Grid companies must read gauges, check bushings and find hot clamps in high-voltage substations several times a day, often where no staff are posted. They need a wheeled inspection robot that drives stored routes over gravel, asphalt and ramps, stops at set points, and aims a daylight zoom camera and a thermal camera. The daylight camera must also see in rain. Staff walk the same paths.

The robot is sold through regional dealers. Their technicians change the battery and reach the electronics on site with hand tools, and must not have to take the cameras down for it.

The maker cuts, bends, welds, mills, turns and assembles. Regional suppliers provide castings, forgings, extrusions, moulded, formed and printed plastics, rubber, springs, gears, coatings and circuit boards.

| Need | Target or limit |
|---|---|
| Volume | 200 a year |
| Size at any aim | 600 wide, 1,100 long, 1,150 mm high at most |
| Mass | 110 kg at most |
| Turning | within a 1.2 m circle |
| Speed | at least 1 m/s |
| Ramps | 20°: up, down and parked |
| Ground clearance | 80 mm |
| Cameras | two, each up to 0.6 kg and 65 × 65 × 135 mm; level sight line at least 750 mm up |
| Aim | any bearing; 25° down to 80° up; repeats within 0.3° |
| Running time | 5 h a charge |
| Weather | IP54, −20 to +40 °C |
| Existing dock | 36 V; two sprung shoes 64 mm apart, 338 mm up, reaching 100 mm out |
| Emergency stop | reached from beside or behind; halts within 0.8 m; bears a 150 N blow |
| Contact | a touch at either end halts the robot before it pushes on |

**Design reasoning**

**Turning on the spot at 110 kg**

At the mass limit each of four wheels carries 270 N on average. A 20° ramp pulls with 110 × 9.81 × sin 20° = 369 N. On 330 mm tyres that is 369 × 0.165 / 4 = 15 N m a wheel.

The 1.2 m circle decides the steering. With a steered axle, a 384 mm wheelbase and 35° of lock, the turning centre lies 384 / tan 35° = 548 mm beside the rear axle, and the nose corner swings at about 1 m radius. Four fixed, driven wheels turn about the middle, and the corner swings at 0.53 m.

The price is scrubbing. A wheel may need all its grip: 0.8 × 270 × 0.165 = 36 N m. I keep the wheelbase, 384, shorter than the 450 track, so the drive has the longer lever. There are no springs; the pneumatic tyres take the unevenness.

**Four drives inside a narrow tub**

The tub is 344 wide, 328 inside. Two 152 mm motors end to end would leave 24 mm for both gearboxes. So each motor stands upright on a right-angle 40:1 gearbox. At 3,000 rpm the wheel turns at 75 rpm, which is 1.3 m/s. Each drive gives 32 N m rated and 60 peak. The ramp is covered by the rating, the turn only by the peak, for seconds. The 1.3 N m motor brakes hold 52 N m at each wheel.

The wheel runs on two 6205 bearings, 44 apart, in a turned housing of its own, so side loads stay out of the gearbox. In a skid turn 216 N at 165 mm, plus the wheel's load, bend the 20 mm axle with about 39 N m. Some 640 mm³ of section is left at the keyseat, so 60 MPa, or about 75 with the turn's 36 N m of torque, against a yield of some 750 for quenched and tempered 42CrMo4. Fatigue at the keyseat and the sharp shoulder, under the heavier front wheels, has still to be worked out.

**The tub as frame**

Floor, end walls and bulkheads are 3 mm 5052, laser-cut, bent where needed and welded. The side plates are 8 mm 6061, because each hub hangs on six M6 threads and 3 mm would give three turns. They are pocketed to 3.5 mm above and between the hubs. Their 90 mm bores are milled before welding, so the hub spigots have 0.1 mm of play a side.

**Battery in the middle, cameras ahead, mast behind**

A 36 V, 50 Ah lithium iron phosphate pack holds 1,800 Wh. Computer and lidar are shed at 15 % of charge, so five hours allow 306 W. The listed electronics take about 77 W. Rolling on gravel at 1 m/s takes 110 × 9.81 × 0.05 = 54 W, about 83 W from the pack. The rest serves turns, ramps, brakes and aiming.

The 17 kg pack sits low between the axles and lifts out through a hatch. A camera head in the centre would stand better on ramps, but would block that hatch. So the head goes over the front axle and the mast to the rear. The consequence stays open: the robot is nose-heavy, and I let it descend nose first only to about 15°. It backs down anything steeper, if the grid companies agree; they have still to be asked. The inertial unit must enforce this and cap the speed on slopes, so that even a sudden lock of the brakes can't tip it; the cap has to be worked out, and a lock at 1.3 m/s on the level checked too.

**Aiming, and staying aimed**

A cable loop would have to unwind after a turn or so. A slip ring gives any bearing from any other. Its rotor is turned by a printed PA12 tube that floats at both ends, so its small bearings are not strained.

Both axes use a bought bronze wheel and ground worm, 72:1, behind a 2:1 belt and a NEMA 23 stepper. The lead angle is atan(1/16) = 3.6°, so at rest the worm holds without power or a brake; whether it creeps when shaken on gravel is to be tested. Backlash is set to 0.05 mm at 36 mm radius, or 0.08°, and an encoder reads the wheel itself.

- **Pan:** two 3 kg housings 166 mm out make 0.17 kg m². Doubled for the body and brought to 60°/s in 0.3 s, that needs 1.2 N m.
- **Tilt:** 6 kg, even 50 mm off its axis, needs 2.9 N m.

Both are rated at 10 N m. That asks 10 / (144 × 0.4) = 0.17 N m of a stepper, which gives about 0.27 at its set half current when slow. Torque at full pan speed must be measured.

The head body joins a barrel, a box and bearing bosses. Welded sheet would warp the bearing line, so it is sand cast in A356 with 5 mm walls and 1° of draft, then bored in one line. The camera housings are extruded tubes with milled ends. A wiper clears the daylight window: 1.2 N × 1.4 × 0.046 m = 0.08 N m, from a 0.15 N m gear motor.

**What it sees and what it only feels**

The lidar's window, 842 to 884 high, is level with the head, so it looks backward. Raised clear of the moving cameras, it would put the mast's top near 1,110 and sway more on gravel. I keep the mast to 924 at most and give up forward lidar; how well it keeps to stored routes while looking back is to be tested. Five sonars in each cover and four under the head watch for obstacles.

Safety edges on both bumpers crush by 9 mm. Near an obstacle the sonars slow the robot to 0.1 m/s, from which it stops in 4 + 1.7 = 5.7 mm. From full speed it would need about 330 mm, so a low object that the sonars miss is struck. Each end needs a taller sensing face, and a safety-rated 3D sensor that slows the robot to 0.1 m/s in time and halts it short of whatever the face can't feel, except the dock; range in rain, room at the dock and at a ramp's foot, and cost have to be worked out.

Three stop buttons sit on the mast, one at the back and one on each flank; with only one flank served, people on the other side would have to reach round the mast. The wheels ramp down at 1.5 m/s², then a delay relay drops the contactor and brakes.

**Shapes that 200 a year can carry**

Tub, covers, pedestal and mast are mostly laser-cut and bent sheet with flat facets, which need no tools of their own. The bumpers are vacuum formed in ABS, so they have 3° of draft and round edges. Shafts are turned, the covers' seals are die-cut from foam, and only small repeated plastic pieces are moulded.

**Cables**

Power runs beside the battery through grommets. Covers, camera slides and hatch have slack loops, so they can be drawn off before they are unplugged. The head's plugs come 200 mm out of the pedestal to meet the slip ring. Camera cables pass through the hollow tilt shaft.

**Building and servicing**

The order is: weld and coat the tub; screw the servo drivers to its bulkheads; bolt in the hubs, then lower in the gear motors; fit bumpers, risers, electronics trays, pedestal and mast; add the finished head, the battery, covers, hatch and wheels.

In service the covers slide off lengthwise and the trays draw out to the left, with the head in place. A wheel motor is worse: the riser above it must come off first, at the front with the head on it. The servo drivers sit in the same bays; getting them out past the motors is to be tested. Pedestal and mast each stand on two round dowels 80 apart. Some would need fitting by hand, so one hole in each foot must become a slot, as in the risers.

**Check against the brief**

- **Volume:** processes suit 200 a year; not costed.
- **Size:** met: 542 wide, or about 560 with the head turned, 994 long, and about 1,030 high with the cameras fully down.
- **Mass:** met on estimate: 91 to 99 kg; to be weighed.
- **Turning, speed:** met: 1.07 m and 1.3 m/s, but whether a brake lock at that speed tips it is still to be checked.
- **Ramps:** climbing met; parked, the brakes hold 52 N m a wheel against 15, but tipping has to be worked out from the centre of mass, and tested nose down; descending nose first missed above about 15°, so it reverses.
- **Clearance:** met: 92 mm, under the drain valves.
- **Cameras:** met: the two chosen are 130 long, and 135 just goes in; sight line 855 mm up. The view in rain is to be tested.
- **Aim:** tilt met, −30° to +90°; 0.08° of backlash, repeatability to be tested. Any bearing missed: from about 13° to 36° either side of straight back, the mast hides one camera's level view. It must end below the sight line, unless the buyer lets the robot turn instead.
- **Running time:** to be tested, above all in the cold.
- **Weather:** sealing to be tested. Cold missed: the pack mustn't be charged below 0 °C, and needs a heater that it doesn't have. Heat missed: I estimate the 24 V converter at 154 °C against 150 in 45 °C air, which closed covers can reach on a 40 °C day even in shade. An aluminium block must lead its heat into the power tray; the block's size has to be worked out for full sun, and with the new sensors' load.
- **Dock:** reach met: the rear contacts lie 80 mm behind the bumper's edge; its charging voltage must be asked, as the pack needs over 40 V to fill; the taller rear face must leave the shoes their way in.
- **Emergency stop:** 1.3² / (2 × 1.5) = 0.56 m, and 0.05 for 40 ms of delay, met. The buttons are reached from behind and from either side. The mast's foot bears the blow at about 60 MPa, where 5052-H32 yields at 160; the column above it and the riser below are to be tested.
- **Contact:** met at creeping speed for whatever meets the safety edges, 147 to 169 mm up; missed at full speed, and for things that are lower or overhang.
- **Service:** met for the battery and both trays, with the cameras in place and parked level; to be tested for the servo drivers.

The model that follows has none of the changes called for above yet. The sensing at both ends and the slope limits hold up its release, because people walk beside it; so does the converter, which runs too hot at 40 °C.

design.py (build123d, millimetres) builds the pieces and their assembly, and ends with product, the parts list, where each made piece names the folder of its shop programs. Its other words: bodies: what moves as one, the first standing still; joins: how the copies of a body hold; joints: a tree, each at 0 in the pose drawn; stops: copies that meet at the end of a range; couples: gears, screws, belts and cables; rolls: how it runs on the floor; springs: their two ends; cables: drawn only; order: each copy with the way it comes from, and how far; show: about six seconds of the product at work; along: threaded on before the wire is fixed; yearly: how many are made in a year; spec: the ratings, loads, sizes and flows of such a product; drives: what moves each axis; tools: tool points with their payload. Part 1 of 5:

FILE: design.py
"""Four-wheel substation inspection robot. The front is toward -y, the robot's left toward +x."""
import functools
import math

from build123d import *


THIN, THICK = 2, 3  # the two sheet gauges
SEAM = 0.1  # half the root gap of a welded corner
SLIP = 0.3  # a side, where one bent piece goes into another
FOAM_BITE = 1.8  # of a foam strip into the sheet that closes on it
SEAT, GRIP = 0.008, 0.012  # a k5 journal over its bearing's bore, an N7 seat under its outer ring
FLOAT = 0.012  # an H7 seat or a g5 journal, clear of the ring that slides
PLAY = 0.04  # off the shaft in a sliding fit
PITCH = {2.5: 0.45, 3: 0.5, 4: 0.7, 5: 0.8, 6: 1, 8: 1.25, 10: 1, 12: 1.5}  # M10 and M12 in plates are fine threads
CLEAR = {2.5: 2.9, 3: 3.4, 4: 4.5, 5: 5.5, 6: 6.6, 8: 9}
CLINCH = {4: (5.4, 7.9, 2), 5: (6.4, 8.7, 2), 6: (8.7, 11, 4)}  # self-clinching nuts: hole, body, height
STANDOFF_HOLE, STANDOFF_L, SHORT_STANDOFF_L = 4.2, 10, 6
DOWEL, DOWEL_SLIP, DOWEL_SUNK = 5, 5.05, 6  # its pressed hole, its sliding hole, and how deep it sits
SEAL_WASHERS, SEAL_WASHER_T, WHEEL_WASHER_T = {3: (3.6, 7.5), 4: (4.5, 7), 5: (5.7, 9), 6: (6.7, 10), 8: (8.7, 14)}, 1, 1.6
KEY_W, KEY_SEAT, KEY_WAY, KEY_GRIP = 6, 3.5, 2.8, 0.02  # DIN 6885, 6 x 6, in a P9 seat
GROMMET_HOLE, GLAND_HOLE, MOULD_DRAFT = 24, 12.2, 1
UP, DOWN, X, Y = Vector(0, 0, 1), Vector(0, 0, -1), Vector(1, 0, 0), Vector(0, 1, 0)

# Wheels
TYRE_R, TYRE_W, WHEEL_Y, WHEEL_X = 165, 90, 192, 225
RIM_R, BEAD_R, RIM_WEB_R, RIM_HALF_W, RIM_PILOT, RIM_PCD = 91, 76, 56, 38, 40, 80
VALVE_D, VALVE_AT = 11.3, (64.5, 9.5)  # TR13 hole; radius and depth on the rim's shoulder

# Tub
TUB_X, TUB_Y, TUB_CORNER, TUB_Z, SIDE_T = 172, 345, 53, 100, 8
WALL_Z, DECK_Z, DECK_T = TUB_Z + THICK, 390, 6
WALL_TOP, SIDE_Y, FACE_X = DECK_Z - DECK_T, 289.8, TUB_X - TUB_CORNER
SIDE_POCKETS, SIDE_POCKET_TOP, SIDE_POCKET_DEPTH = [(-78, 78, 125), (-274, -101, 245), (101, 274, 245)], 362, 4.5  # from, to, lower edge
BULKHEAD_Y, BATTERY_X, RAIL_H, RAIL_Z = 88, 126, 30, (220, 345)  # the battery's well
BATTERY_GAP, BATTERY_H, BATTERY_KEY = 5, 240, 40  # play a side in the well, the pack's height, and its cut corner
BATTERY_TAPER, BATTERY_SOCKET, BATTERY_PAD = (10, 20), 8, (30, 20, 7)  # the pack's foot leads it in
BATTERY_Z = WALL_Z + THICK
BATTERY_TOP = BATTERY_Z + BATTERY_H
BAY_X, BAY_Y = 106, (122, 258)
DRIVER_X, DRIVER_Z, DRIVER_HOLES = 53, 295, [(-40, -50), (40, 50)]
BUMPER_BOLTS = [(x, 140) for x in (-80, -30, 30, 80)]
WALL_RIB_Z, WALL_RIB_W = 148, 40
BUMPER_LEAD_Z, CHARGER_Z, PANEL_Z, VENT_AT = 232, 338, 335, (92, 290)
PANEL_SCREWS = [(0, -24), (0, 24)]
DIODE_Z, DIODE_STUDS, DIODE_POSTS = 285, [(-15.1, 0), (15.1, 0)], (7.5, 6.3, 12)  # SOT-227, cooled by the rear wall
DRAINS, DRAIN_HOLE = [(0, -250), (146, 0), (0, 250)], 12  # one in each bay
IMU_AT, IMU_HOLES = (-120, -300), [(0, -20), (0, 20)]

# Hub units, along the axle from the side plate's outer face
SPIGOT_PLAY = 0.2  # the tub is welded after its bores are cut
SPIGOT_D, SPIGOT_L, HUB_FLANGE_D, HUB_FLANGE_T, HUB_NOSE_D, HUB_NOSE_L = 90, 38, 120, 8, 64, 41
HUB_PCD, GEARBOX_PCD, GEARBOX_PILOT, HUB_RING_Z = 106, 76, 60, -4
WHEEL_BEARING = (25, 52, 15)  # 6205
INNER_BEARING_Z, OUTER_BEARING_Z = -26, 18
AXLE_END, AXLE_D, AXLE_COLLAR, AXLE_THREAD, AXLE_TIP = -78, 20, 32, -36, 99
HUB_Z, HUB_D, HUB_TOP = 42, 100, 76
RIM_Z = WHEEL_X - TUB_X
AXLE_KEYS, AXLE_KEY_L = (-59, 57.5), 25
MOTOR_AXIS_Z, MOTOR_FACE, WHEEL_RATIO = -103, 65, 40

# Blue covers and what carries them
COVER_X, COVER_Y, COVER_CORNER, COVER_Z, COVER_TOP, SIDE_RUN, STEP_Y = 208, 383, 70, 388, 480, 75, 110
COVER_H = COVER_TOP - COVER_Z
HATCH_TOP, HATCH_Y = 440, 109
PORT_Z, PORT_PITCH, PORT_R, PORT_L = 427, 76, 21, 40  # PORT_Z: the pockets' floor
HANDLE_Y, HANDLE_Z, HANDLE_SPAN, HANDLE_H, HANDLE_D, HANDLE_SEAT = 212, 408, 100, 30, 14, 8
HANDLE_SCREWS = [(-HANDLE_SPAN / 2, 0), (HANDLE_SPAN / 2, 0)]
KNOB_Y, KNOB_Z = 80, 416
BUTTON_X, BUTTON_L, HATCH_BUTTONS = -118, 35, [(30, 30), (-17, 25), (-72, 30)]  # y and thread: power, reset, brake release
BLANKS = [(y, z) for y in (148, 188, 258) for z in (438, 466)]  # mounting holes for accessories, on the rear cover's right flank
NOSE_SCREW_X, NOSE_SCREW_Z, SIDE_SCREW_Y, SIDE_SCREW_Z = 66, 402, 228, 460
HATCH_CLEAT, HANDLE_CLEAT, COVER_CLEAT = (20, 40, 160), (16, 28, 170), (16, 20, 346)  # width, height, inner end
STRAP_W, STRAP_T, STRAP_SCREWS = 20, 8, [(181, -33), (181, 33)]  # the cleats of the left handles come off, to let the trays out
DECK_GAP, DECK_TAPE, CLEAT_TOE = 0.6, (5, 3), 7  # the cleats stand back from the foam tape on the deck's edge
FOAM_W, FOAM_T = 6.5, 6
SEAL_Z, SEAL_LAP, EDGE_BITE = DECK_Z + 2, 4, 1.5  # the seals' feet in the deck's tape, their lap on the riser's corner, and a sheet's edge into foam
STEP_GAP, STEP_TOE = 0.6, 16  # the step's edge under the cover's flank, and the width of its toes
RISER_BACK, RISER_FOOT, RISER_TOP = 272, 21, COVER_TOP - THIN
RISER_SCREWS = [(-124, 98), (124, 98), (-55, 284), (55, 284)]
RISER_DOWELS, DOWEL_SLOT = [(-100, 98), (100, 98)], (7, 5.2)  # the first dowel locates the riser; the second stands in a slot, and only keeps it from turning
LANE_X, BATTERY_PLUG_X, RISER_LEAD_Z = 143, 105, 414  # the harness passes beside the battery
RISER_LEADS, DECK_LEAD = [(x, RISER_LEAD_Z) for x in (-LANE_X, LANE_X, 0, BATTERY_PLUG_X)], (145, 216)
SPACER_X, SPACER_Y, SPACER_R, PLATE_SEAL = 112, (122, 260), 12, (5, 4.5)  # the cover's rim slides in round the spacer
PLATE_Z, PLATE_T, PLATE_Y, PLATE_LEAD_D = RISER_TOP + THICK, 8, 208, 44
ENTRIES = {"Front": [(5, -6, 5), (-5, -6, 5), (0, 10, 3)], "Rear": [(8, 0, 5), (-8, 0, 5), (-5, -12, 5), (5, -12, 5), (0, 8, 4)]}  # x, y and the cable
PLATE_TOP = PLATE_Z + PLATE_T
PLATE_SCREWS = [(x, y) for x in (-105, 105) for y in (135, 240)]
FOOT_SCREWS = [(x, PLATE_Y + y) for x in (-40, 40) for y in (-32, 32)]
FOOT_DOWELS = [(-40, PLATE_Y), (40, PLATE_Y)]
TRAY_X, TRAY_Y, MOUNT_H, TRAY_LIFT = 126, (136, 266), 10, 3  # each tray is lifted off its mounts and drawn out to the left
TRAY_Z = DECK_Z + MOUNT_H
TRAY_EAR, TRAY_EARS_Y, MOUNT_X = 16, (172, 258), 148  # the ears stand out from under the riser's roof
TRAY_MOUNTS = [(way * MOUNT_X, y) for way in (-1, 1) for y in TRAY_EARS_Y]
COMPUTER_AT, COMPUTER_HOLES = (25, 205), [(-60, -35), (60, -35), (-60, 35), (60, 35)]
SWITCH_AT, SWITCH_HOLES = (-85, 205), [(0, -30), (0, 30)]
CONTROL_BOARD, CONTROL_AT = (166, 120), (-41, 203)
POWER_UNITS, EAR_HOLES, POST_X = {"Contactor": (78, 186), "Fuse holder": (78, 240), "Bus bar": (78, 149)}, [(-26, 0), (26, 0)], 16
POWER_SCREWS = [spot for centre in POWER_UNITS.values() for spot in [(centre[0] + x, centre[1]) for x, _ in EAR_HOLES]]
BAR_W, BAR_END, BAR_DIP, BAR_PAD_Y, BAR_SCREW = 54, 103, 77, 55, (-18, 97)
POD_X, POD_Y, POD_W, POD_TOP, POD_WALL, POD_LEAD_D = 159, 186, 42, 505, 3, 8
MICROPHONE_PLATE, MICROPHONE_SCREWS = (37, 2), [(x, y) for x in (-13.5, 13.5) for y in (-13.5, 13.5)]
CHARGER, CHARGER_WALL, CONTACT_X, CHARGER_SCREWS = (150, 64, 48), 14, 32, [(-65, 0), (65, 0)]
CONTACT_NECK, CONTACT_PROUD, CONTACT_STUD = (12, 16), 0.1, 32  # the oblong neck can't turn, and stands proud of the plastic, so that the nut squeezes metal only
LUG_T, LUG_REACH, LUG_BARREL, SPRING_WASHER_T = 1.5, 13, 14, 2

# Bumpers, from the nose backward
NOSE_X, WING_ANGLE, BRACE_T = 140, math.radians(25), 5
BUMPER_Z, BROW_Z, BAR_TOP, HUMP_TOP, HUMP_X, HUMP_TOP_X, BROW_SLOPE, DRAFT = 148, 212, 237, 287, 124, 73, 38, 3
FRONT_REACH, REAR_REACH, BUMPER_GAP = 155, 117, 1
BUMPER_R = 8  # the formed sheet needs round edges
WING_X, BAR_DEPTH = {FRONT_REACH: 262, REAR_REACH: 246}, {FRONT_REACH: 88, REAR_REACH: 76}
EDGE_L = {FRONT_REACH: (134, 134), REAR_REACH: (134, 114)}  # safety edges on nose and wing
CARRIER_Z, EDGE_Z, EDGE_GAP, EDGE_SCREW, EDGE_LEAD_D, EDGE_BUSH = 178, 158, 3, 26, 8, 10
LAMP_Z, LAMP_ALONG, PROBE_HOLE, PROBE_D = 193, 34, 19, 15
BROW_HOLES, BROW_HOLE_D = [(x, 32) for x in (-39, -13, 13, 39)], 5  # across, and up the slope

# Pedestal
PAN_Y, PEDESTAL_X, PEDESTAL_Y, PEDESTAL_H, PEDESTAL_PLATE = -202, 85, 90, 155, 6
BAND_X, BAND_FLAT, BAND_SWEEP, BAND_Z = 165, 100, 22, (57, 112)
PROBE_X = (74, 128)
NECK_Z, NECK_PCD = PLATE_TOP + PEDESTAL_H, 108

# Mast
MAST_X, MAST_Y, MAST_TOP = 58, (160, 274), 922
HOOD_Y, HOOD_CORNER, HOOD_LOW, SLOT_Z = (176, 364), 18, (670, 726), (842, 884)
HOOD_X = MAST_X + SLIP + THIN
BRACKET_X, BRACKET_Y, BRACKET_Z = MAST_X - THICK - SLIP, (198, 245), (735, 900)
BRACKET_SCREWS = [(218, 750), (218, 872)]  # under the hood
HOOD_SCREWS, MAST_SCREWS, GUARD_SCREW = [(187, 695), (187, 878)], [(192, 513), (242, 513)], (242, 646)
DAM_Z, GUARD_FRONT, GUARD_RIDGE, HOOD_DRAIN = 735, 214, 674, (30, 6)  # the rain's way out of the hood
LIDAR_SCREWS = [(x, z) for x in (-35, 35) for z in (765, 815)]
RADIO_SCREWS = [(x, z) for x in (-35, 35) for z in (745, 790)]
RADIO_LEAD_Z, STOP_Z, DRAIN_W = 636, 640, 8
UPPER_STOP, STOP_HOLE, STOP_DEPTH = (182, 902), 22.3, 45  # a stop button on each flank, IEC 60947 22 mm, at hand height
ANTENNA_Y, ANTENNA_Z, ANTENNA_X = 217, 586, 102
ANTENNA_BASE, ANTENNA_SCREWS = (38, 76, 60), [(x, y) for x in (-25, 25) for y in (-28, 28)]

# Head, in its own frame: origin on the pan axis, heights from the floor
PAN, TILT = -43, 37
TILT_RANGE = (-30, 90)
NECK_W, NECK_FOOT_W, NECK_FOOT_T, NECK_CORNER, NECK_TOP, NECK_BORE, NECK_FLOOR = 106, 124, 8, 10, 701, 74, 656
NICHE_D, NICHE_H, NICHE_PCD = 32, 20, 118
NECK_DOWELS, NECK_HOLLOW_PCD, NECK_HOLLOW = [(-45, -20), (45, -20)], 105, (22, 48)
SPINDLE_PILOT, SPINDLE_FLANGE_D, SPINDLE_FLANGE_T, SPINDLE_PCD, SPINDLE_BORE, SPINDLE_COLLAR = 40, 66, 12, 54, 23, 40
SLIP_RING_PCD, RING_SOCKET_X, RING_SOCKET_L = 31.5, 6, 10
RING_ROTOR_D, RING_ROTOR_BORE, RING_ROTOR_L, RING_FLATS, RING_FLAT_L = 8, 2, 54, 6.5, 5  # the slip ring's rotor is turned by two flats at its end
RING_DRUM_D, RING_DRUM_Z, RING_DRUM_L = 12, 10, 44  # its drum of rings, shut in the case
TORQUE_D, TORQUE_BORE, TORQUE_SLIT, TORQUE_SOCKET_L = 16, 6, 4.5, 4.5  # the torque tube, which stands on that end
TORQUE_SQUARE, TORQUE_SQUARE_L, TORQUE_PLAY, TORQUE_LIFT = 12, 6, 0.4, 1  # its head in the fork, its play across both ends, and its end float
FORK_X, FORK_W, FORK_MOUTH, FORK_GAP = 42, 24, 6, 3  # the drive fork's upright, its arm, the way in for the lead, and its room over the spindle
FORK_FOOT_W, FORK_FOOT_END, FORK_TAPER_Z = 44, 63, (735, 750)
FORK_SCREW, FORK_HOLE, FORK_SLOT_L = (55, 0), 4.2, 6  # its foot has a hole for one dowel and a slot for the other
FORK_DOWELS = [(FORK_SCREW[0], y) for y in (-16, 16)]
PAN_BEARING, PAN_BEARING_Z = (35, 55, 10), (679, 713)  # 6907
PAN_HUB_D, PAN_FLANGE_D, PAN_FLANGE_Z, PAN_HUB_Z, PAN_PCD, PAN_RING_Z = 68, 104, 703, 670, 88, 717
HEAD_X, HEAD_Y, BASE_Z, HEAD_Z, BASE_CHAMFER, HEAD_CORNER = 90, (-86, 105), 711, 723, 7, 4
TILT_Y, TILT_Z = -24, 837
BARREL_Y, BARREL_Z, BARREL_R, SHOULDER_Z, HEAD_WALL, HEAD_DRAFT = -27, 833, 84, 800, 5, 1
HEAD_SCREWS, HEAD_SCREW_SUNK = [(x, y) for x in (-76, 76) for y in (-72, 91)], 6.5
HEAD_DOWELS = [(76, -60), (-76, 79)]
CORD_INSET, CORD_W, CORD_DEPTH = 4.5, 3, 1.55  # groove for a 2 mm sealing cord
SERVICE_X, SERVICE_Y, SERVICE_Z, SERVICE_T = 72, 108, (724, 799), 6  # the cover over the board's sockets, on a pad at the body's back
SERVICE_WINDOW, SERVICE_LAND, SERVICE_SCREWS = (52, 735, 791), 4, [(x, z) for x in (-65, 65) for z in (740, 786)]
FOOT_LAND, FOOT_FLANGE = 10, 6  # the body's foot is flanged inward over the cord
TILT_BEARING, TILT_BEARING_X, TILT_BOSS_D, TILT_BOSS_X = (25, 42, 9), 71, 54, 66  # 6905
CIRCLIP_D, CIRCLIP_T, CIRCLIP_GROOVE = 44.5, 1.75, 1.85  # DIN 472, 42
SHAFT_D, SHAFT_WAIST, SHAFT_COLLAR, SHAFT_BORE, SHAFT_LEAD_X, SHAFT_LEAD_L = 28.5, 24, 6, 14, -42, 30
SLEEVE_D, SLEEVE_L, SHIM_T = 30, 10, 1
ARM_X, ARM_D, ARM_DISC, ARM_T, ARM_TOP = 91, 88, 5, 11, 19
ARM_PILOT, ARM_PILOT_L, ARM_PILOT_PLAY = 35, 9, 0.2
LOCK_ANGLES, LOCK_THREAD_R, DIMPLE_D, DIMPLE_PULL = (-45, -135), 30, 6, 0.3  # the arms' cone screws, and their dimples in the shaft
SHAFT_END = ARM_X + ARM_T + ARM_PILOT_L
ARM_SCREWS = [(x, y) for x in (-25, 25) for y in (-7, 7)]
STOP_R, STOP_SWING = 37, 62

# Worm units: x along the worm, the wheel toward -y, the motor toward +z
MODULE, TEETH, WORM_D, WORM_L, WHEEL_FACE, BACKLASH = 1, 72, 16, 25, 12, 0.05
HOB_OVERSIZE, GASH_ANGLE = 2.5, 4.5  # the wheel's gaps follow the worm's 3.6 degree lead within 0.04 across the face
CENTRES = (WORM_D + MODULE * TEETH) / 2
WORM_BEARING, CHEEK_X, CHEEK_Y, CHEEK_TOP = (8, 22, 7), (25, 33), 15, 16  # 608
WORM_SHIM = 0.5  # on the worm's shoulder, chosen to take up its end float
WORM_SEATS = (1 - CHEEK_X[1], CHEEK_X[1] - WORM_BEARING[2])
WORM_PIN, WORM_PIN_Z, WORM_GRIP, WHEEL_HUB_D = 2, 19, 0.01, 45  # WORM_GRIP: the m5 shaft over the bores of worm and bearings
ENCODER_RING = (WHEEL_HUB_D + PLAY, 68, 2)
CARRIER_FOOT, CARRIER_T, CARRIER_BACK = -18, 5, 42
CARRIER_SCREWS = [(x, 35) for x in (-18, -6, 6, 18)]
CHEEK_SCREWS = [(y, z) for y in (-11.5, 11.5) for z in (-11, 11)]
READ_HEAD_HOLES = [(-18, -6), (18, -6)]
MOTOR_PLATE_T, BELT_CENTRES, STEPPER_W, STEPPER_L, STEPPER_HOLES, STEPPER_PILOT = 4, 49.6, 56.4, 41, 47.14, 38.1  # NEMA 23
BELT_X, WORM_END, WORM_FLAT = 48.5, 53, 3.5
PULLEY_TEETH = (20, 40)  # GT2
PAN_WHEEL_Z, TILT_WHEEL_X = HEAD_Z - CARRIER_FOOT, 48
STAND_X, STAND_T, STAND_W, STAND_TOP, STAND_LEDGE = CARRIER_FOOT - TILT_WHEEL_X, 12, 46, 785, 3
STAND_SCREWS, STAND_EAR, STAND_SHIM = [(-73, TILT_Y - 35), (-73, TILT_Y + 35)], (5, 6), 0.5  # the shims are chosen to set the backlash
LUG_Z, LUG_TOP, LUG_POCKET_X = 735.5, 747, 0.5 + FOOT_LAND - HEAD_X  # the body's lugs, from which the stand hangs
HEAD_BOARD, HEAD_BOARD_Z, BOARD_BRACKET_Y, BOARD_BRACKET_SCREWS = (100, 70), 769, 75, [(-47, 66), (47, 66)]
BOARD_T, BOARD_INSET = 1.6, 4.5

# Camera housings: origin on the tilt axis, in the middle of the tube
CAMERA_X, TUBE_R, TUBE_ARC_Z, TUBE_KNEE, TUBE_FLAT, TUBE_BOTTOM, TUBE_WALL = 166, 64, 15, -15, 41, -50, 2.5
TUBE_Y, CAP_T, CAP_LIP = (-106, 141), 8, 1.5
GASKET_SHEET, GASKET_T, GASKET_W = 1.5, 1.2, 4  # as cut, as squeezed, and its width
PAD_T, RIB_W, RIB_Z = 7, 16, 69
TUBE_SCREWS = [(-52, 40), (52, 40), (-46, -31), (46, -31)]
LENS_Z, GLASS_D, GLASS_T, GLASS_BORE = 18, 78, 4, 70
BEZEL_D, BEZEL_T, BEZEL_SUNK, BEZEL_PCD, GERMANIUM_D, GERMANIUM_T, APERTURE = 84, 9, 4, 74, 60, 3, 50
SHIELD_R, SHIELD_T, SHIELD_EDGE, SHIELD_Y, SHIELD_PEAK, SHIELD_SCREWS = 66, 1.5, 20, (-116, 150), 38, (-70, 30, 120)
WIPER_AT, WIPER_PARK, WIPER_SWEEP, WIPER_L, WIPER_HUB = (-49, 2), 66, 90, 76, 13
WIPER_Z, WIPER_FORK, WIPER_T, WIPER_LIFT = (1, 7), 8, 3, 10  # heights are over the glass
WIPER_PIN, WIPER_PIN_Z, HINGE_X, ROCKER_X = 2, 8, 10, 46
WIPER_SPRING = {"wire": 0.5, "outer": 5.5, "active_coils": 4, "free_length": 10, "fitted_length": 6}  # 4.4 N, which is 1.2 N on the blade
SLED_X, SLED_Z, SLED_FRONT, SLED_SCREWS = 30, -14, -103, [(-15, 0), (15, 0)]
SLED_PINS, SLED_PIN, SLED_PIN_SUNK, SLED_BUSH_D = [(-14, -31), (14, -31)], 4, 5, 7  # the sled's nose slides onto two pins in the front plate
SLED_PRELOAD = 0.3  # the pins stand this much below their rubber bushes, and so press the sled's legs on the tube's floor
CAMERA_SCREWS, FAN_SCREWS = [(0, -45), (0, 5)], [(-14, 122), (14, 122)]
TERMINAL_BOARD, TERMINAL_Y = (50, 44), 72
GLAND_Z = 48


# ---------------------------------------------------------------- sketching and shaping

def outline(points, plane=Plane.XY):
    """A face through (u, v) corners; a third number rounds the corner, or chamfers it if negative."""
    corners, ends = [Vector(*p[:2]) for p in points], []
    for k, point in enumerate(points):
        here, size = corners[k], point[2] if len(point) > 2 else 0
        back, on = (corners[k - 1] - here).normalized(), (corners[(k + 1) % len(points)] - here).normalized()
        half = math.radians(back.get_angle(on)) / 2
        leg = size / math.tan(half) if size > 0 else -size
        crown = here + (back + on).normalized() * (size / math.sin(half) - size) if size > 0 else None
        ends.append((here + back * leg, crown, here + on * leg))
    edges = []
    for (start, crown, end), (following, _, _) in zip(ends, ends[1:] + ends[:1]):
        if (end - start).length > 1e-6:
            edges.append(Edge.make_three_point_arc(start, crown, end) if crown is not None else Edge.make_line(start, end))
        if (following - end).length > 1e-6:
            edges.append(Edge.make_line(end, following))
    return plane * Face(Wire(edges))


def oblong(u0, u1, v0, v1, corner=0):
    return [(u0, v0, corner), (u1, v0, corner), (u1, v1, corner), (u0, v1, corner)]


def mirrored(half):
    """The corners of one side, followed by their mirror images."""
    return half + [(-p[0], *p[1:]) for p in reversed(half)]


def ring(count, circle, start=0):
    return [(circle / 2 * math.cos(a), circle / 2 * math.sin(a)) for a in (math.radians(start + k * 360 / count) for k in range(count))]


def moved(spots, by):
    return [(u + by[0], v + by[1]) for u, v in spots]


def board_holes(size):
    return [(u * (size[0] / 2 - BOARD_INSET), v * (size[1] / 2 - BOARD_INSET)) for u in ((-1, 0, 1) if size[0] > 120 else (-1, 1)) for v in (-1, 1)]


def at_z(z):
    return Plane.XY.offset(z)


def under(z):
    """A face that looks down; x stays, y is turned round."""
    return Plane((0, 0, z), (1, 0, 0), (0, 0, -1))


def facing_x(x, way=1):
    """A face that looks along x; its coordinates are (way * y, z)."""
    return Plane((x, 0, 0), (0, way, 0), (way, 0, 0))


def facing_y(y, way=-1):
    """A face that looks along y; its coordinates are (-way * x, z)."""
    return Plane((0, y, 0), (-way, 0, 0), (0, way, 0))


def pad(points, plane, height, mode=Mode.ADD):
    extrude(outline(points, plane), height, dir=plane.z_dir, mode=mode)


def block(x0, x1, y0, y1, z0, z1, corner=0, mode=Mode.ADD):
    pad(oblong(x0, x1, y0, y1, corner), at_z(z0), z1 - z0, mode)


def turned(points, plane=Plane.XY, mode=Mode.ADD):
    """Revolves (radius, height) corners about the plane's normal."""
    revolve(outline(points, Plane(plane.origin, plane.x_dir, -plane.y_dir)), Axis(plane.origin, plane.z_dir), mode=mode)


def bosses(plane, spots, d, height, mode=Mode.ADD):
    add([Solid.make_cylinder(d / 2, height, plane.shift_origin(plane.from_local_coords(p))) for p in spots], mode=mode)


def holes(plane, spots, d, depth):
    """Plain holes into the face that the plane lies on."""
    bosses(plane.offset(-depth), spots, d, depth, Mode.SUBTRACT)


def shaped_holes(plane, spots, points):
    cutter = Solid.revolve(outline(points, Plane.XZ), 360, Axis.Z)
    add([plane.location * Pos(*p) * cutter for p in spots], mode=Mode.SUBTRACT)


def blind_threads(plane, spots, size, depth):
    """Tapped to depth, and drilled two pitches further."""
    core, drilled = (size - PITCH[size]) / 2, depth + 2 * PITCH[size]
    shaped_holes(plane, spots, [(0, 0), (size / 2, 0), (size / 2, -depth), (core, -depth), (core, -drilled), (0, -drilled - core * math.tan(math.radians(20)))])


def dowel_holes(plane, spots, d, depth):
    """Reamed to depth, over a drilled end."""
    core = d / 2 - 0.1
    shaped_holes(plane, spots, [(0, 0), (d / 2, 0), (d / 2, -depth), (core, -depth), (core, -depth - 1), (0, -depth - 1 - core * math.tan(math.radians(20)))])


def countersinks(plane, spots, size, depth):
    """For ISO 10642 heads."""
    mouth, bore = 1.12 * size, CLEAR[size] / 2
    shaped_holes(plane, spots, [(0, 0), (mouth, 0), (bore, bore - mouth), (bore, -depth), (0, -depth)])


def slot(plane, centre, length, width, depth, upright=False):
    """A round-ended slot into the face."""
    u, v = (width / 2, length / 2) if upright else (length / 2, width / 2)
    pad(oblong(centre[0] - u, centre[0] + u, centre[1] - v, centre[1] + v, width / 2), plane.offset(-depth), depth, Mode.SUBTRACT)


def keyseat(d, z, length, way=1):
    """On the +x or -x side of a shaft along z."""
    slot(facing_x(way * d / 2, way), (0, z), length - KEY_GRIP, KEY_W - KEY_GRIP, KEY_SEAT, upright=True)


def keyway(d, z0, z1):
    block(0, d / 2 + KEY_WAY, -KEY_W / 2, KEY_W / 2, z0, z1, mode=Mode.SUBTRACT)


def hexagon(across, plane, height, mode=Mode.ADD):
    pad(ring(6, across / math.cos(math.pi / 6)), plane, height, mode)


def folded(panels, t, inside, radius=None):
    """Sheet metal from the sharp corners of its outer faces; the metal lies on the side of the first panel where the point inside is.
    Each panel is bent from the first earlier one that it shares an edge with; other shared edges are left as seams to weld."""
    radius, panels = radius or t, [[Vector(*p) for p in panel] for panel in panels]
    sides = lambda panel: list(zip(panel, panel[1:] + panel[:1]))
    normal = lambda panel: sum((a.cross(b) for a, b in sides(panel)), Vector()).normalized()

    def shared(one, other):
        for i, (a, b) in enumerate(sides(one)):
            along = (b - a).normalized()
            for j, (c, d) in enumerate(sides(other)):
                span = sorted(((c - a).dot(along), (d - a).dot(along)))
                if max((c - a).cross(along).length, (d - a).cross(along).length) < 1e-4 and min(span[1], (b - a).length) - max(span[0], 0) > 1:
                    return i, j, along.dot(d - c) > 0

    if normal(panels[0]).dot(Vector(*inside) - panels[0][0]) > 0:
        panels[0].reverse()
    setbacks, bends = [[0] * len(panel) for panel in panels], []
    for k in range(1, len(panels)):
        neighbours = [n for n in range(k) if shared(panels[n], panels[k])]
        if shared(panels[neighbours[0]], panels[k])[2]:
            panels[k].reverse()
        for n in neighbours:
            i, j, _ = shared(panels[n], panels[k])
            a, b = sides(panels[n])[i]
            angle = normal(panels[n]).get_signed_angle(normal(panels[k]), (b - a).normalized())
            lean, convex = math.tan(math.radians(abs(angle)) / 2), normal(panels[n]).cross(normal(panels[k])).dot(b - a) > 0
            setbacks[n][i] = setbacks[k][j] = (radius + t * convex) * lean if n == neighbours[0] else t * lean + SEAM
            if n == neighbours[0]:
                bends.append((n, i, k, j, abs(angle), convex))
    trimmed, solids = [], []
    for panel, back in zip(panels, setbacks):
        up = normal(panel)
        lines = [(a + up.cross(b - a).normalized() * s, (b - a).normalized()) for (a, b), s in zip(sides(panel), back)]
        corners = [p + u * ((q - p).cross(v).dot(up) / u.cross(v).dot(up)) for (p, u), (q, v) in zip(lines[-1:] + lines, lines)]
        trimmed.append(corners)
        solids.append(Solid.extrude(Face(Wire.make_polygon(corners)), up * -t))
    for n, i, k, j, angle, convex in bends:
        (a, b), up = sides(trimmed[n])[i], normal(panels[n])
        along = (b - a).normalized()
        span = sorted((p - a).dot(along) for p in sides(trimmed[k])[j])
        p, q = a + along * max(span[0], 0), a + along * min(span[1], (b - a).length)
        axis = Axis(p - up * (radius + t), along) if convex else Axis(p + up * radius, -along)
        solids.append(Solid.revolve(Face(Wire.make_polygon([p, q, q - up * t, p - up * t])), angle, axis))
    add(solids[0].fuse(*solids[1:], tol=1e-5).clean())


def strip(path, low, high, t, inside, place):
    """Sheet folded along a path of (u, v) corners, from low to high across it; place turns (u, v, across) into a point."""
    folded([[place(*a, low), place(*b, low), place(*b, high), place(*a, high)] for a, b in zip(path, path[1:])], t, inside)


def flipped(panel):
    return [(-x, y, z) for x, y, z in panel]


# ---------------------------------------------------------------- tub

def corner_face(way):
    """The outer face of a rear corner of the tub, with its origin in the middle, on the floor."""
    return Plane((way * (TUB_X - TUB_CORNER / 2), TUB_Y - TUB_CORNER / 2, 0), (-1, way, 0), (way, 1, 0))


def make_floor():
    with BuildPart() as floor:
        pad(oblong(-TUB_X, TUB_X, -TUB_Y, TUB_Y, -TUB_CORNER), at_z(TUB_Z), THICK)
        holes(at_z(WALL_Z), DRAINS, DRAIN_HOLE, THICK)
    return floor.part


def make_side_plate():
    """Lies flat: x along the robot, y up, the outer face at z = 0."""
    with BuildPart() as plate:
        block(-SIDE_Y, SIDE_Y, WALL_Z, WALL_TOP, -SIDE_T, 0)
        for y in (-WHEEL_Y, WHEEL_Y):
            shaped_holes(Plane.XY, [(y, TYRE_R)], [(0, 0), (SPIGOT_D / 2 + 1, 0), (SPIGOT_D / 2, -1), (SPIGOT_D / 2, -SIDE_T), (0, -SIDE_T)])
            holes(Plane.XY, moved(ring(6, HUB_PCD), (y, TYRE_R)), 6, SIDE_T)
        for start, end, low in SIDE_POCKETS:
            block(start, end, low, SIDE_POCKET_TOP, -SIDE_T, SIDE_POCKET_DEPTH - SIDE_T, 12, Mode.SUBTRACT)
    return plate.part


def end_wall():
    """The features that both ends of the tub share, drawn at the rear."""
    path = [(-FACE_X, TUB_Y), (FACE_X, TUB_Y), (TUB_X, TUB_Y - TUB_CORNER)]
    face, corner = [[(*a, WALL_Z), (*b, WALL_Z), (*b, WALL_TOP), (*a, WALL_TOP)] for a, b in zip(path, path[1:])]
    folded([face, corner, flipped(corner)], THICK, (0, 0, 0))
    holes(facing_y(TUB_Y, 1), BUMPER_BOLTS, CLINCH[6][0], THICK)
    holes(facing_y(TUB_Y, 1), [(0, BUMPER_LEAD_Z)], GLAND_HOLE, THICK)


def make_front_wall():
    with BuildPart() as wall:
        end_wall()
    return wall.part


def make_rear_wall():
    with BuildPart() as wall:
        end_wall()
        face = facing_y(TUB_Y, 1)
        holes(face, moved(CHARGER_SCREWS, (0, CHARGER_Z)), CLINCH[5][0], THICK)
        holes(face, [(way * CONTACT_X, CHARGER_Z - LUG_REACH) for way in (-1, 1)], GROMMET_HOLE, THICK)
        holes(face, moved(DIODE_STUDS, (0, DIODE_Z)), 4, THICK)
        holes(face, [VENT_AT], GLAND_HOLE, THICK)  # breather
        for way in (-1, 1):  # main switch and charging socket
            holes(corner_face(way), [(0, PANEL_Z)], 32, THICK)
            holes(corner_face(way), moved(PANEL_SCREWS, (0, PANEL_Z)), CLINCH[4][0], THICK)
    return wall.part


def make_wall_rib():  # takes the pull of a bumper's bolts into the tub's corners
    y, diagonal = TUB_Y - THICK - SEAM, FACE_X + TUB_Y - (THICK + SEAM) * math.sqrt(2)
    with BuildPart() as rib:
        pad(mirrored([(diagonal - y + WALL_RIB_W, y - WALL_RIB_W), (diagonal - y, y, THICK)]), at_z(WALL_RIB_Z), THICK)
    return rib.part


def make_bulkhead():
    with BuildPart() as bulkhead:
        x, face = TUB_X - SIDE_T - SEAM, facing_y(BULKHEAD_Y)
        pad(oblong(-x, x, WALL_Z, WALL_TOP), face.offset(-THICK), THICK)
        pad(oblong(-110, 110, 135, 205, 20), face.offset(-THICK), THICK, Mode.SUBTRACT)
        for way in (-1, 1):
            countersinks(face, moved(DRIVER_HOLES, (way * DRIVER_X, DRIVER_Z)), 3, THICK)
    return bulkhead.part


def make_battery_rail():
    with BuildPart() as rail:
        block(-THICK / 2, THICK / 2, SEAM - BULKHEAD_Y, BULKHEAD_Y - SEAM, -RAIL_H / 2, RAIL_H / 2)
    return rail.part


def side_x(z, depth=0):
    """Half the covers' width at a height, at a depth under their skin."""
    return COVER_X - (z - COVER_Z) * SIDE_RUN / COVER_H - depth * math.hypot(SIDE_RUN, COVER_H) / COVER_H


def end_y(z, depth=0):
    return COVER_Y - (z - COVER_Z) - depth * math.sqrt(2)


def cover_corners(z, depth=0):
    """The two corners of a cover's section on its +x side."""
    diagonal = COVER_X + COVER_Y - COVER_CORNER - (z - COVER_Z) * math.sqrt(2) - 2 * depth
    return [(side_x(z, depth), diagonal - side_x(z, depth)), (diagonal - end_y(z, depth), end_y(z, depth))]


def side_face(way, y, z):
    """The outer face of a cover's flank, with its origin at (y, z)."""
    return Plane((way * side_x(z), y, z), (0, way, 0), (way * COVER_H, 0, SIDE_RUN))


def end_face(x, z):
    return Plane((x, end_y(z), z), (-1, 0, 0), (0, 1, 1))


def port_planes():
    """Each sonar pocket of the rear cover, where its floor meets the inside of the skin, looking outward."""
    (x0, y0), (x1, y1) = cover_corners(PORT_Z, THIN)
    straight = [Plane((k * PORT_PITCH, y1, PORT_Z), (-1, 0, 0), (0, 1, 0)) for k in (-1, 0, 1)]
    return straight + [Plane((way * (x0 + x1) / 2, (y0 + y1) / 2, PORT_Z), (-1, way, 0), (way, 1, 0)) for way in (-1, 1)]


def deck_plan():
    half = cover_corners(DECK_Z, THIN + DECK_GAP)
    return mirrored([(x, -y) for x, y in reversed(half)] + half)


def battery_plan(grown, corner):
    """The pack's outline; its cut corner lets it through the deck one way round only."""
    x, y = BATTERY_X - BATTERY_GAP + grown, BULKHEAD_Y - BATTERY_GAP + grown
    key = BATTERY_KEY + grown * (2 - math.sqrt(2))
    return [(u, v, corner) for u, v in ((key - x, -y), (x, -y), (x, y), (-x, y), (-x, key - y))]


def make_deck():
    with BuildPart() as deck:
        pad(deck_plan(), at_z(WALL_TOP), DECK_T)
        pad(battery_plan(BATTERY_GAP, 4), at_z(WALL_TOP), DECK_T, Mode.SUBTRACT)
        top = at_z(DECK_Z)
        for way in (-1, 1):
            block(-BAY_X, BAY_X, *sorted(way * y for y in BAY_Y), WALL_TOP, DECK_Z, 6, Mode.SUBTRACT)
            holes(top, [(way * x, way * y) for x, y in [*RISER_SCREWS, BAR_SCREW]], 5, DECK_T)
            holes(top, [(x, way * y) for x, y in RISER_DOWELS], DOWEL, DECK_T)
            holes(top, [(x, way * y) for x, y in TRAY_MOUNTS], 4, DECK_T)
            holes(top, moved(STRAP_SCREWS, (0, way * HANDLE_Y)), 6, DECK_T)
            for side in (-1, 1):
                slot(top, (side * DECK_LEAD[0], way * DECK_LEAD[1]), 64, 22, DECK_T, upright=True)
        holes(top, moved(IMU_HOLES, IMU_AT), 4, DECK_T)
    return deck.part


def cleat_section(sizes, skin):
    """Its slope lies under the skin, whose distance from the middle is a function of height and depth."""
    _, height, inner = sizes
    foot, head = skin(DECK_Z, THIN), skin(DECK_Z + height, THIN)
    toe = foot - CLEAT_TOE
    return [(inner, DECK_Z), (toe, DECK_Z), (toe, DECK_Z + height * CLEAT_TOE / (foot - head)), (head, DECK_Z + height), (inner, DECK_Z + height)]


def flank_cleat(sizes, z, size, depth):
    with BuildPart() as cleat:
        pad(cleat_section(sizes, side_x), facing_y(sizes[0] / 2), sizes[0])
        blind_threads(side_face(1, 0, z).offset(-THIN), [(0, 0)], size, depth)
    return cleat.part


def make_hatch_cleat():
    return flank_cleat(HATCH_CLEAT, KNOB_Z, 6, 16)


def make_handle_cleat():  # takes the handle's load into the deck
    return flank_cleat(HANDLE_CLEAT, HANDLE_Z, 5, 12)


def make_cleat_strap():  # welded between the two cleats of a handle, and screwed to the deck
    (width, _, inner), top = HANDLE_CLEAT, DECK_Z + STRAP_T
    with BuildPart() as strap:
        block(inner, inner + STRAP_W, (width - HANDLE_SPAN) / 2, (HANDLE_SPAN - width) / 2, DECK_Z, top)
        holes(at_z(top), STRAP_SCREWS, CLEAR[6], STRAP_T)
    return strap.part


def make_cover_cleat():
    with BuildPart() as cleat:
        pad(cleat_section(COVER_CLEAT, end_y), facing_x(-COVER_CLEAT[0] / 2), COVER_CLEAT[0])
        blind_threads(end_face(0, NOSE_SCREW_Z).offset(-THIN), [(0, 0)], 4, 8)
    return cleat.part


def make_battery_mat():
    with BuildPart() as mat:
        block(4 - BATTERY_X, BATTERY_X - 4, 4 - BULKHEAD_Y, BULKHEAD_Y - 4, WALL_Z, BATTERY_Z, 6)
    return mat.part


def make_battery_bar():
    """Lies on the risers' feet, and dips into the well."""
    top, low = DECK_Z + 2 * THICK, BATTERY_TOP + BATTERY_GAP + THICK
    x, y = BAR_SCREW
    with BuildPart() as bar:
        strip(mirrored([(BAR_END, top), (BAR_DIP, top), (BAR_DIP, low)]), -BAR_W / 2, BAR_W / 2, THICK, (0, BAR_END, 0), lambda v, z, u: (u, v, z))
        holes(at_z(top), [(x, y), (-x, -y)], CLEAR[5], THICK)
    return bar.part


def make_battery_pad():  # stuck on the well's walls and on the pack under the bar, and squeezed by 2
    length, width, thickness = BATTERY_PAD
    with BuildPart() as cushion:
        block(-length / 2, length / 2, -width / 2, width / 2, 0, thickness, 3)
    return cushion.part


def tray():
    top, half = at_z(TRAY_Z + THIN), TRAY_EAR / 2
    block(-TRAY_X, TRAY_X, *TRAY_Y, TRAY_Z, TRAY_Z + THIN, 6)
    for y in TRAY_EARS_Y:
        block(-MOUNT_X - half, MOUNT_X + half, y - half, y + half, TRAY_Z, TRAY_Z + THIN, 6)
    holes(top, TRAY_MOUNTS, CLEAR[4], THIN)
    return top


def make_computer_tray():
    with BuildPart() as plate:
        holes(tray(), moved(COMPUTER_HOLES, COMPUTER_AT) + moved(SWITCH_HOLES, SWITCH_AT), CLEAR[4], THIN)
    return plate.part

def make_power_tray():
    with BuildPart() as plate:
        top = tray()
        holes(top, moved(board_holes(CONTROL_BOARD), CONTROL_AT), STANDOFF_HOLE, THIN)
        holes(top, POWER_SCREWS, CLEAR[4], THIN)
    return plate.part


def circuit_board(size):
    with BuildPart() as board:
        block(-size[0] / 2, size[0] / 2, -size[1] / 2, size[1] / 2, 0, BOARD_T)
        holes(at_z(BOARD_T), board_holes(size), 3.2, BOARD_T)
    return board.part


def make_control_board():
    return circuit_board(CONTROL_BOARD)


def make_charging_block():
    width, height, depth = CHARGER
    with BuildPart() as holder:
        block(-width / 2, width / 2, -height / 2, height / 2, 0, depth, 8)
        holes(at_z(depth), CHARGER_SCREWS, CLEAR[5], depth)
        holes(at_z(depth), CHARGER_SCREWS, 10, depth - 18)
        for x in (-CONTACT_X, CONTACT_X):
            slot(at_z(depth), (x, 0), *CONTACT_NECK[::-1], CHARGER_WALL, upright=True)
            slot(under(0), (x, LUG_REACH / 2), 30 + LUG_REACH, 30, depth - CHARGER_WALL, upright=True)  # room for nut, cable lug and grommet
    return holder.part


def make_dock_contact():
    (x, y), shoulder = (size / 2 - 0.1 for size in CONTACT_NECK), -CHARGER_WALL - CONTACT_PROUD
    with BuildPart() as contact:
        turned([(0, 5), (19, 5, -1.5), (19, 0), (4, 0), (4, -CONTACT_STUD, -0.8), (0, -CONTACT_STUD)])
        block(-x, x, -y, y, shoulder, 0, x)
    return contact.part


# ---------------------------------------------------------------- covers

def plate_window(z, t):
    block(-55, 55, PLATE_Y - 44, PLATE_Y + 40, z - t, z, 10, Mode.SUBTRACT)


def make_riser():
    """Carries a top plate. Its inner wall is the black step beside the hatch; two toes stand in the deck's tape, and keep out the rain that runs down its edges."""
    top, low, edge, bend_z = RISER_TOP, SIDE_SCREW_Z - 8, THIN + STEP_GAP, DECK_Z + 2 * THICK
    x, foot_x = side_x(top, THIN), side_x(DECK_Z + THICK, edge)
    toe = [(foot_x - STEP_TOE, bend_z), (foot_x - STEP_TOE, SEAL_Z), (side_x(SEAL_Z, edge), SEAL_Z), (side_x(bend_z, edge), bend_z)]
    with BuildPart() as riser:
        wing = [(x, 206, top), (x, 245, top), (side_x(low, THIN), 245, low), (side_x(low, THIN), 206, low)]
        folded([[(u, v, top) for u, v in mirrored([(x, STEP_Y), (x, 246), (x - 26, RISER_BACK)])],
                [(u, STEP_Y, v) for u, v in mirrored([(foot_x, DECK_Z + THICK), (side_x(top, edge), top)])],
                [(u, RISER_BACK, v) for u, v in mirrored([(70, DECK_Z + THICK), (70, top)])],
                [(u, v, DECK_Z + THICK) for u, v in mirrored([(148, STEP_Y - RISER_FOOT), (148, STEP_Y)])],
                [(u, v, DECK_Z + THICK) for u, v in mirrored([(70, RISER_BACK), (70, RISER_BACK + RISER_FOOT)])],
                wing, flipped(wing)], THICK, (0, PLATE_Y, DECK_Z))
        plate_window(top, THICK)
        holes(at_z(top), PLATE_SCREWS, CLINCH[5][0], THICK)
        holes(at_z(DECK_Z + THICK), [*RISER_SCREWS, BAR_SCREW], CLEAR[5], THICK)
        holes(at_z(DECK_Z + THICK), RISER_DOWELS[:1], DOWEL_SLIP, THICK)
        slot(at_z(DECK_Z + THICK), RISER_DOWELS[1], *DOWEL_SLOT, THICK)
        holes(facing_y(STEP_Y), RISER_LEADS, GROMMET_HOLE, THICK)
        for way in (-1, 1):
            pad([(way * u, v) for u, v in toe], facing_y(STEP_Y + THICK), THICK)
            holes(side_face(way, SIDE_SCREW_Y, SIDE_SCREW_Z).offset(-THIN), [(0, 0)], CLINCH[4][0], THICK)
    return riser.part


def spacer_plan(grown=0):
    """Grown, it reaches to the step."""
    front, back = SPACER_Y
    return mirrored([(SPACER_X + grown, STEP_Y) if grown else (SPACER_X, front, 4), (SPACER_X + grown, back + grown, SPACER_R + grown)])


def make_plate_spacer():
    with BuildPart() as spacer:
        pad(spacer_plan(), at_z(RISER_TOP), THICK)
        block(18 - SPACER_X, SPACER_X - 18, SPACER_Y[0] + 12, SPACER_Y[1] - 12, RISER_TOP, PLATE_Z, 8, Mode.SUBTRACT)
        holes(at_z(PLATE_Z), PLATE_SCREWS, CLEAR[5], THICK)
    return spacer.part


def make_plate_seal():
    """A closed ring of foam round the spacer, squeezed by a third between riser and top plate; the cover's rim presses into its edge."""
    width, thickness = PLATE_SEAL
    with BuildPart() as seal:
        floor = at_z(RISER_TOP + (THICK - thickness) / 2)
        pad(spacer_plan(width), floor, thickness)
        pad(spacer_plan(), floor, thickness, Mode.SUBTRACT)
    return seal.part


def cover():
    """Five facets folded from one blank; the rim is folded over and welded to them. It slides off along y, from under the top plate."""
    (a, b), (c, d) = [[(*p, z) for p in cover_corners(z)] for z in (COVER_Z, COVER_TOP)]
    corner, flank = [a, b, d, c], [(a[0], STEP_Y, COVER_Z), a, c, (c[0], STEP_Y, COVER_TOP)]
    top = [(c[0], STEP_Y + THICK + FOAM_T - EDGE_BITE, COVER_TOP), c, d]  # the rim's ends press into the flank seals
    folded([[b, d, *flipped([d, b])], corner, flipped(corner), flank, flipped(flank), top + flipped(top)[::-1]], THIN, (0, 0, 0))
    pad(spacer_plan(PLATE_SEAL[0] - EDGE_BITE), at_z(RISER_TOP), THIN, Mode.SUBTRACT)
    for port in port_planes():
        skin = Plane(port.origin, port.x_dir, port.z_dir + Vector(0, 0, 1))
        arch = Wire([Edge.make_ellipse(PORT_R, PORT_R * math.sqrt(2), end_angle=180), Edge.make_line((-PORT_R, 0), (PORT_R, 0))])
        extrude(skin * Face(arch), THIN, dir=skin.z_dir, mode=Mode.SUBTRACT)
    for way in (-1, 1):
        holes(side_face(way, HANDLE_Y, HANDLE_Z), HANDLE_SCREWS, CLEAR[6], THIN)
        holes(side_face(way, SIDE_SCREW_Y, SIDE_SCREW_Z), [(0, 0)], CLEAR[4], THIN)
        holes(end_face(way * NOSE_SCREW_X, NOSE_SCREW_Z), [(0, 0)], CLEAR[4], THIN)


def pod_face():
    return side_face(1, POD_Y, COVER_Z + (COVER_X - POD_X) * COVER_H / SIDE_RUN)


POD_SCREWS = [(-14, 0), (14, 0)]


def make_front_cover():
    with BuildPart() as skin:
        cover()
    return skin.part


def make_rear_cover():
    with BuildPart() as skin:
        cover()
        holes(pod_face(), POD_SCREWS, CLEAR[4], THIN)
        holes(pod_face(), [(0, 0)], POD_LEAD_D, THIN)
        for y, z in BLANKS:
            holes(side_face(-1, y, z), [(0, 0)], 3, THIN)
    return skin.part


def port_arch(grown):
    r = PORT_R + grown
    foot = math.sqrt(r ** 2 - grown ** 2)
    return at_z(-PORT_L) * Face(Wire([Edge.make_line((-foot, -grown), (foot, -grown)), Edge.make_three_point_arc((foot, -grown), (0, r), (-foot, -grown))]))


def make_sonar_pocket():
    """An arched profile along z, y up; the mitre passes through the origin."""
    with BuildPart() as pocket:
        extrude(port_arch(THIN), PORT_L + 5, dir=UP)
        extrude(port_arch(0), PORT_L + 5, dir=UP, mode=Mode.SUBTRACT)
        split(bisect_by=Plane((0, 0, 0), z_dir=(0, 1, 1)), keep=Keep.BOTTOM)
    return pocket.part


def make_sonar_holder():
    """The pocket's dark, hollow back wall."""
    with BuildPart() as holder:
        for inset, mode in ((0, Mode.ADD), (THIN, Mode.SUBTRACT)):
            arch = Solid.extrude_taper(Pos(0, 0, 6) * port_arch(-0.15 - inset), (0, 0, 24), MOULD_DRAFT / 2)
            add(arch - Solid.make_cylinder(30 + inset, PORT_R + 2, Plane((0, -1, 7), z_dir=Y)), mode=mode)
        holes(Plane.XY, [(0, PORT_R / 2)], PROBE_D + 0.1, PORT_L)
    return holder.part


def make_hatch():
    with BuildPart() as hatch:
        path = mirrored([(COVER_X, COVER_Z), (side_x(HATCH_TOP), HATCH_TOP)])
        strip(path, -HATCH_Y, HATCH_Y, THIN, (0, 0, COVER_Z), lambda x, z, y: (x, y, z))
        for way in (-1, 1):
            holes(side_face(way, 0, KNOB_Z), [(-KNOB_Y, 0), (KNOB_Y, 0)], CLEAR[6], THIN)
        for y, d in HATCH_BUTTONS:
            holes(at_z(HATCH_TOP), [(BUTTON_X, y)], d + SLIP, THIN)
    return hatch.part


def make_hatch_seal():
    """An arch of foam on each step, under the hatch's edge."""
    with BuildPart() as seal:
        low, outer = SEAL_Z, THIN - FOAM_BITE
        inner = outer + FOAM_W
        half = [(side_x(HATCH_TOP - inner, inner), HATCH_TOP - inner), (side_x(low, inner), low), (side_x(low, outer), low), (side_x(HATCH_TOP - outer, outer), HATCH_TOP - outer, 4)]
        pad(mirrored(half), facing_y(STEP_Y), FOAM_T)
    return seal.part


def make_flank_seal():
    """Behind each step, under the cover's flank; it lies about y = 0. Its head hooks round the riser's roof, and meets the plate seal under the top plate."""
    (width, height), outer = PLATE_SEAL, THIN - FOAM_BITE
    inner, top, ceiling, chin = outer + FOAM_W, RISER_TOP + height, RISER_TOP - THICK, RISER_TOP - 2 * THICK - SEAL_LAP
    roof_edge = side_x(RISER_TOP, THIN) - 2 * THICK * math.tan(math.atan2(COVER_H, SIDE_RUN) / 2)
    tip, throat = SPACER_X + width - EDGE_BITE, roof_edge - EDGE_BITE
    with BuildPart() as seal:
        leg = [(side_x(z, depth), z) for z, depth in ((chin, inner), (SEAL_Z, inner), (SEAL_Z, outer), (top, outer))]
        hook = [(tip, top), (tip, RISER_TOP), (throat, RISER_TOP), (throat, ceiling), (throat - SEAL_LAP, ceiling), (throat - SEAL_LAP, chin)]
        pad(leg + hook, facing_y(FOAM_T / 2), FOAM_T)
    return seal.part


def make_top_plate():
    with BuildPart() as plate:
        (x0, y0), (x1, y1) = cover_corners(COVER_TOP, -THICK)
        pad(mirrored([(x0, STEP_Y, 2), (x0, y0, 4), (x1, y1, 4)]), at_z(PLATE_Z), PLATE_T)
        top = at_z(PLATE_TOP)
        holes(top, [(0, PLATE_Y)], PLATE_LEAD_D, PLATE_T)
        holes(top, FOOT_SCREWS, 6, PLATE_T)
        holes(top, FOOT_DOWELS, DOWEL, PLATE_T)
        countersinks(top, PLATE_SCREWS, 5, PLATE_T)
    return plate.part


def make_microphone_pod():
    half, face = POD_W / 2, pod_face()
    with BuildPart() as pod:
        block(POD_X - half, POD_X + half, POD_Y - half, POD_Y + half, COVER_Z, POD_TOP, 4)
        chamfer(pod.faces().sort_by(Axis.Z)[-1].edges(), 2)
        block(POD_X - half + POD_WALL, POD_X + half - POD_WALL, POD_Y - 9, POD_Y + 9, COVER_Z, POD_TOP - 6, 2, Mode.SUBTRACT)
        split(bisect_by=face.offset(GASKET_T))
        holes(at_z(POD_TOP), [(POD_X, POD_Y)], 10.2, 6)
        holes(at_z(POD_TOP), moved(MICROPHONE_SCREWS, (POD_X, POD_Y)), 2.8, 9)
        bosses(face, POD_SCREWS, 2.8, 12, Mode.SUBTRACT)
    return pod.part


def make_pod_gasket():
    """Lies flat, y up the flank."""
    half, run, shift = POD_W / 2, POD_W / 2 * math.hypot(SIDE_RUN, COVER_H) / SIDE_RUN, GASKET_T * COVER_H / SIDE_RUN
    with BuildPart() as gasket:
        block(-half, half, shift - run, shift + run, 0, GASKET_SHEET, 4)
        holes(at_z(GASKET_SHEET), POD_SCREWS, CLEAR[4], GASKET_SHEET)
        holes(at_z(GASKET_SHEET), [(0, 0)], POD_LEAD_D + 6, GASKET_SHEET)
    return gasket.part


# ---------------------------------------------------------------- bumpers: the nose at y = 0, the tub toward +y


def bumper_face(way, wing, along, z, depth=0):
    """The outer face of the skirt: on the nose or on a wing, along it from their common corner."""
    turn, lean = WING_ANGLE if wing else 0, math.radians(DRAFT)
    run, out = Vector(way * math.cos(turn), math.sin(turn), 0), Vector(way * math.sin(turn), -math.cos(turn), 0)
    origin = Vector(way * NOSE_X, 0, z) + run * (along if wing else -along) + out * (BROW_Z - z) * math.tan(lean)
    return Plane(origin, run * way, out * math.cos(lean) + Vector(0, 0, math.sin(lean))).offset(-depth)


def brow_face():
    return Plane((0, 0, BROW_Z), (1, 0, 0), (0, -math.tan(math.radians(BROW_SLOPE)), 1))


def edge_faces(reach, depth=0):
    return [bumper_face(way, wing, EDGE_GAP + length / 2, EDGE_Z, depth) for way in (-1, 1) for wing, length in enumerate(EDGE_L[reach])]


def faceted(planes, depth):
    """The convex body behind the planes, with round edges, at a depth under them."""
    body = Solid.make_box(800, 400, 400, Plane((-400, -100, BUMPER_Z - 60)))
    for plane in planes:
        body = body.split(plane.offset(-BUMPER_R), Keep.BOTTOM)
    return body.offset_3d([], BUMPER_R - depth)


@functools.cache
def bumper_form(reach, depth):
    """The bar with its swept wings, and the hump in the middle."""
    lean, slope = math.tan(math.radians(DRAFT)), math.tan(math.radians(BROW_SLOPE))
    nose, brow = bumper_face(1, False, 0, BROW_Z), brow_face()
    bar = [nose, brow, at_z(BAR_TOP), Plane((0, BAR_DEPTH[reach], BROW_Z), z_dir=(0, 1, lean))]
    hump = [nose, brow, at_z(HUMP_TOP)]
    for way in (-1, 1):
        bar += [bumper_face(way, True, 0, BROW_Z), Plane((way * WING_X[reach], 0, BROW_Z), z_dir=(way, 0, lean)),
                Plane((way * NOSE_X, 0, BROW_Z), z_dir=(way * slope * math.sin(WING_ANGLE), -slope * math.cos(WING_ANGLE), 1))]
        hump += [Plane((way * HUMP_X, 0, BROW_Z), z_dir=(way, 0, lean)), Plane((way * HUMP_TOP_X, 0, HUMP_TOP), z_dir=(way, 0, 1.2))]
    form = faceted(bar, depth).fuse(faceted(hump, depth)).clean().solid()
    return form.fillet(BUMPER_R / 2 + depth, [edge for edge in form.edges() if edge.is_interior])


def bumper_cover(reach):
    with BuildPart() as skin:
        add(bumper_form(reach, 0))
        add(bumper_form(reach, THICK), mode=Mode.SUBTRACT)
        block(-400, 400, -100, reach - BUMPER_GAP, BUMPER_Z, 400, mode=Mode.INTERSECT)
        for face in edge_faces(reach):
            holes(face, [(-EDGE_SCREW, 0), (EDGE_SCREW, 0)], 5, THICK)
            holes(face, [(0, 0)], EDGE_LEAD_D, THICK)
        if reach == FRONT_REACH:
            holes(brow_face(), BROW_HOLES, BROW_HOLE_D, THICK)
            for way in (-1, 1):
                holes(bumper_face(way, True, LAMP_ALONG, LAMP_Z), [(0, 0)], PROBE_HOLE, THICK)
    return skin.part


def make_front_bumper():
    return bumper_cover(FRONT_REACH)


def make_rear_bumper():  # the front one's form, shorter
    return bumper_cover(REAR_REACH)
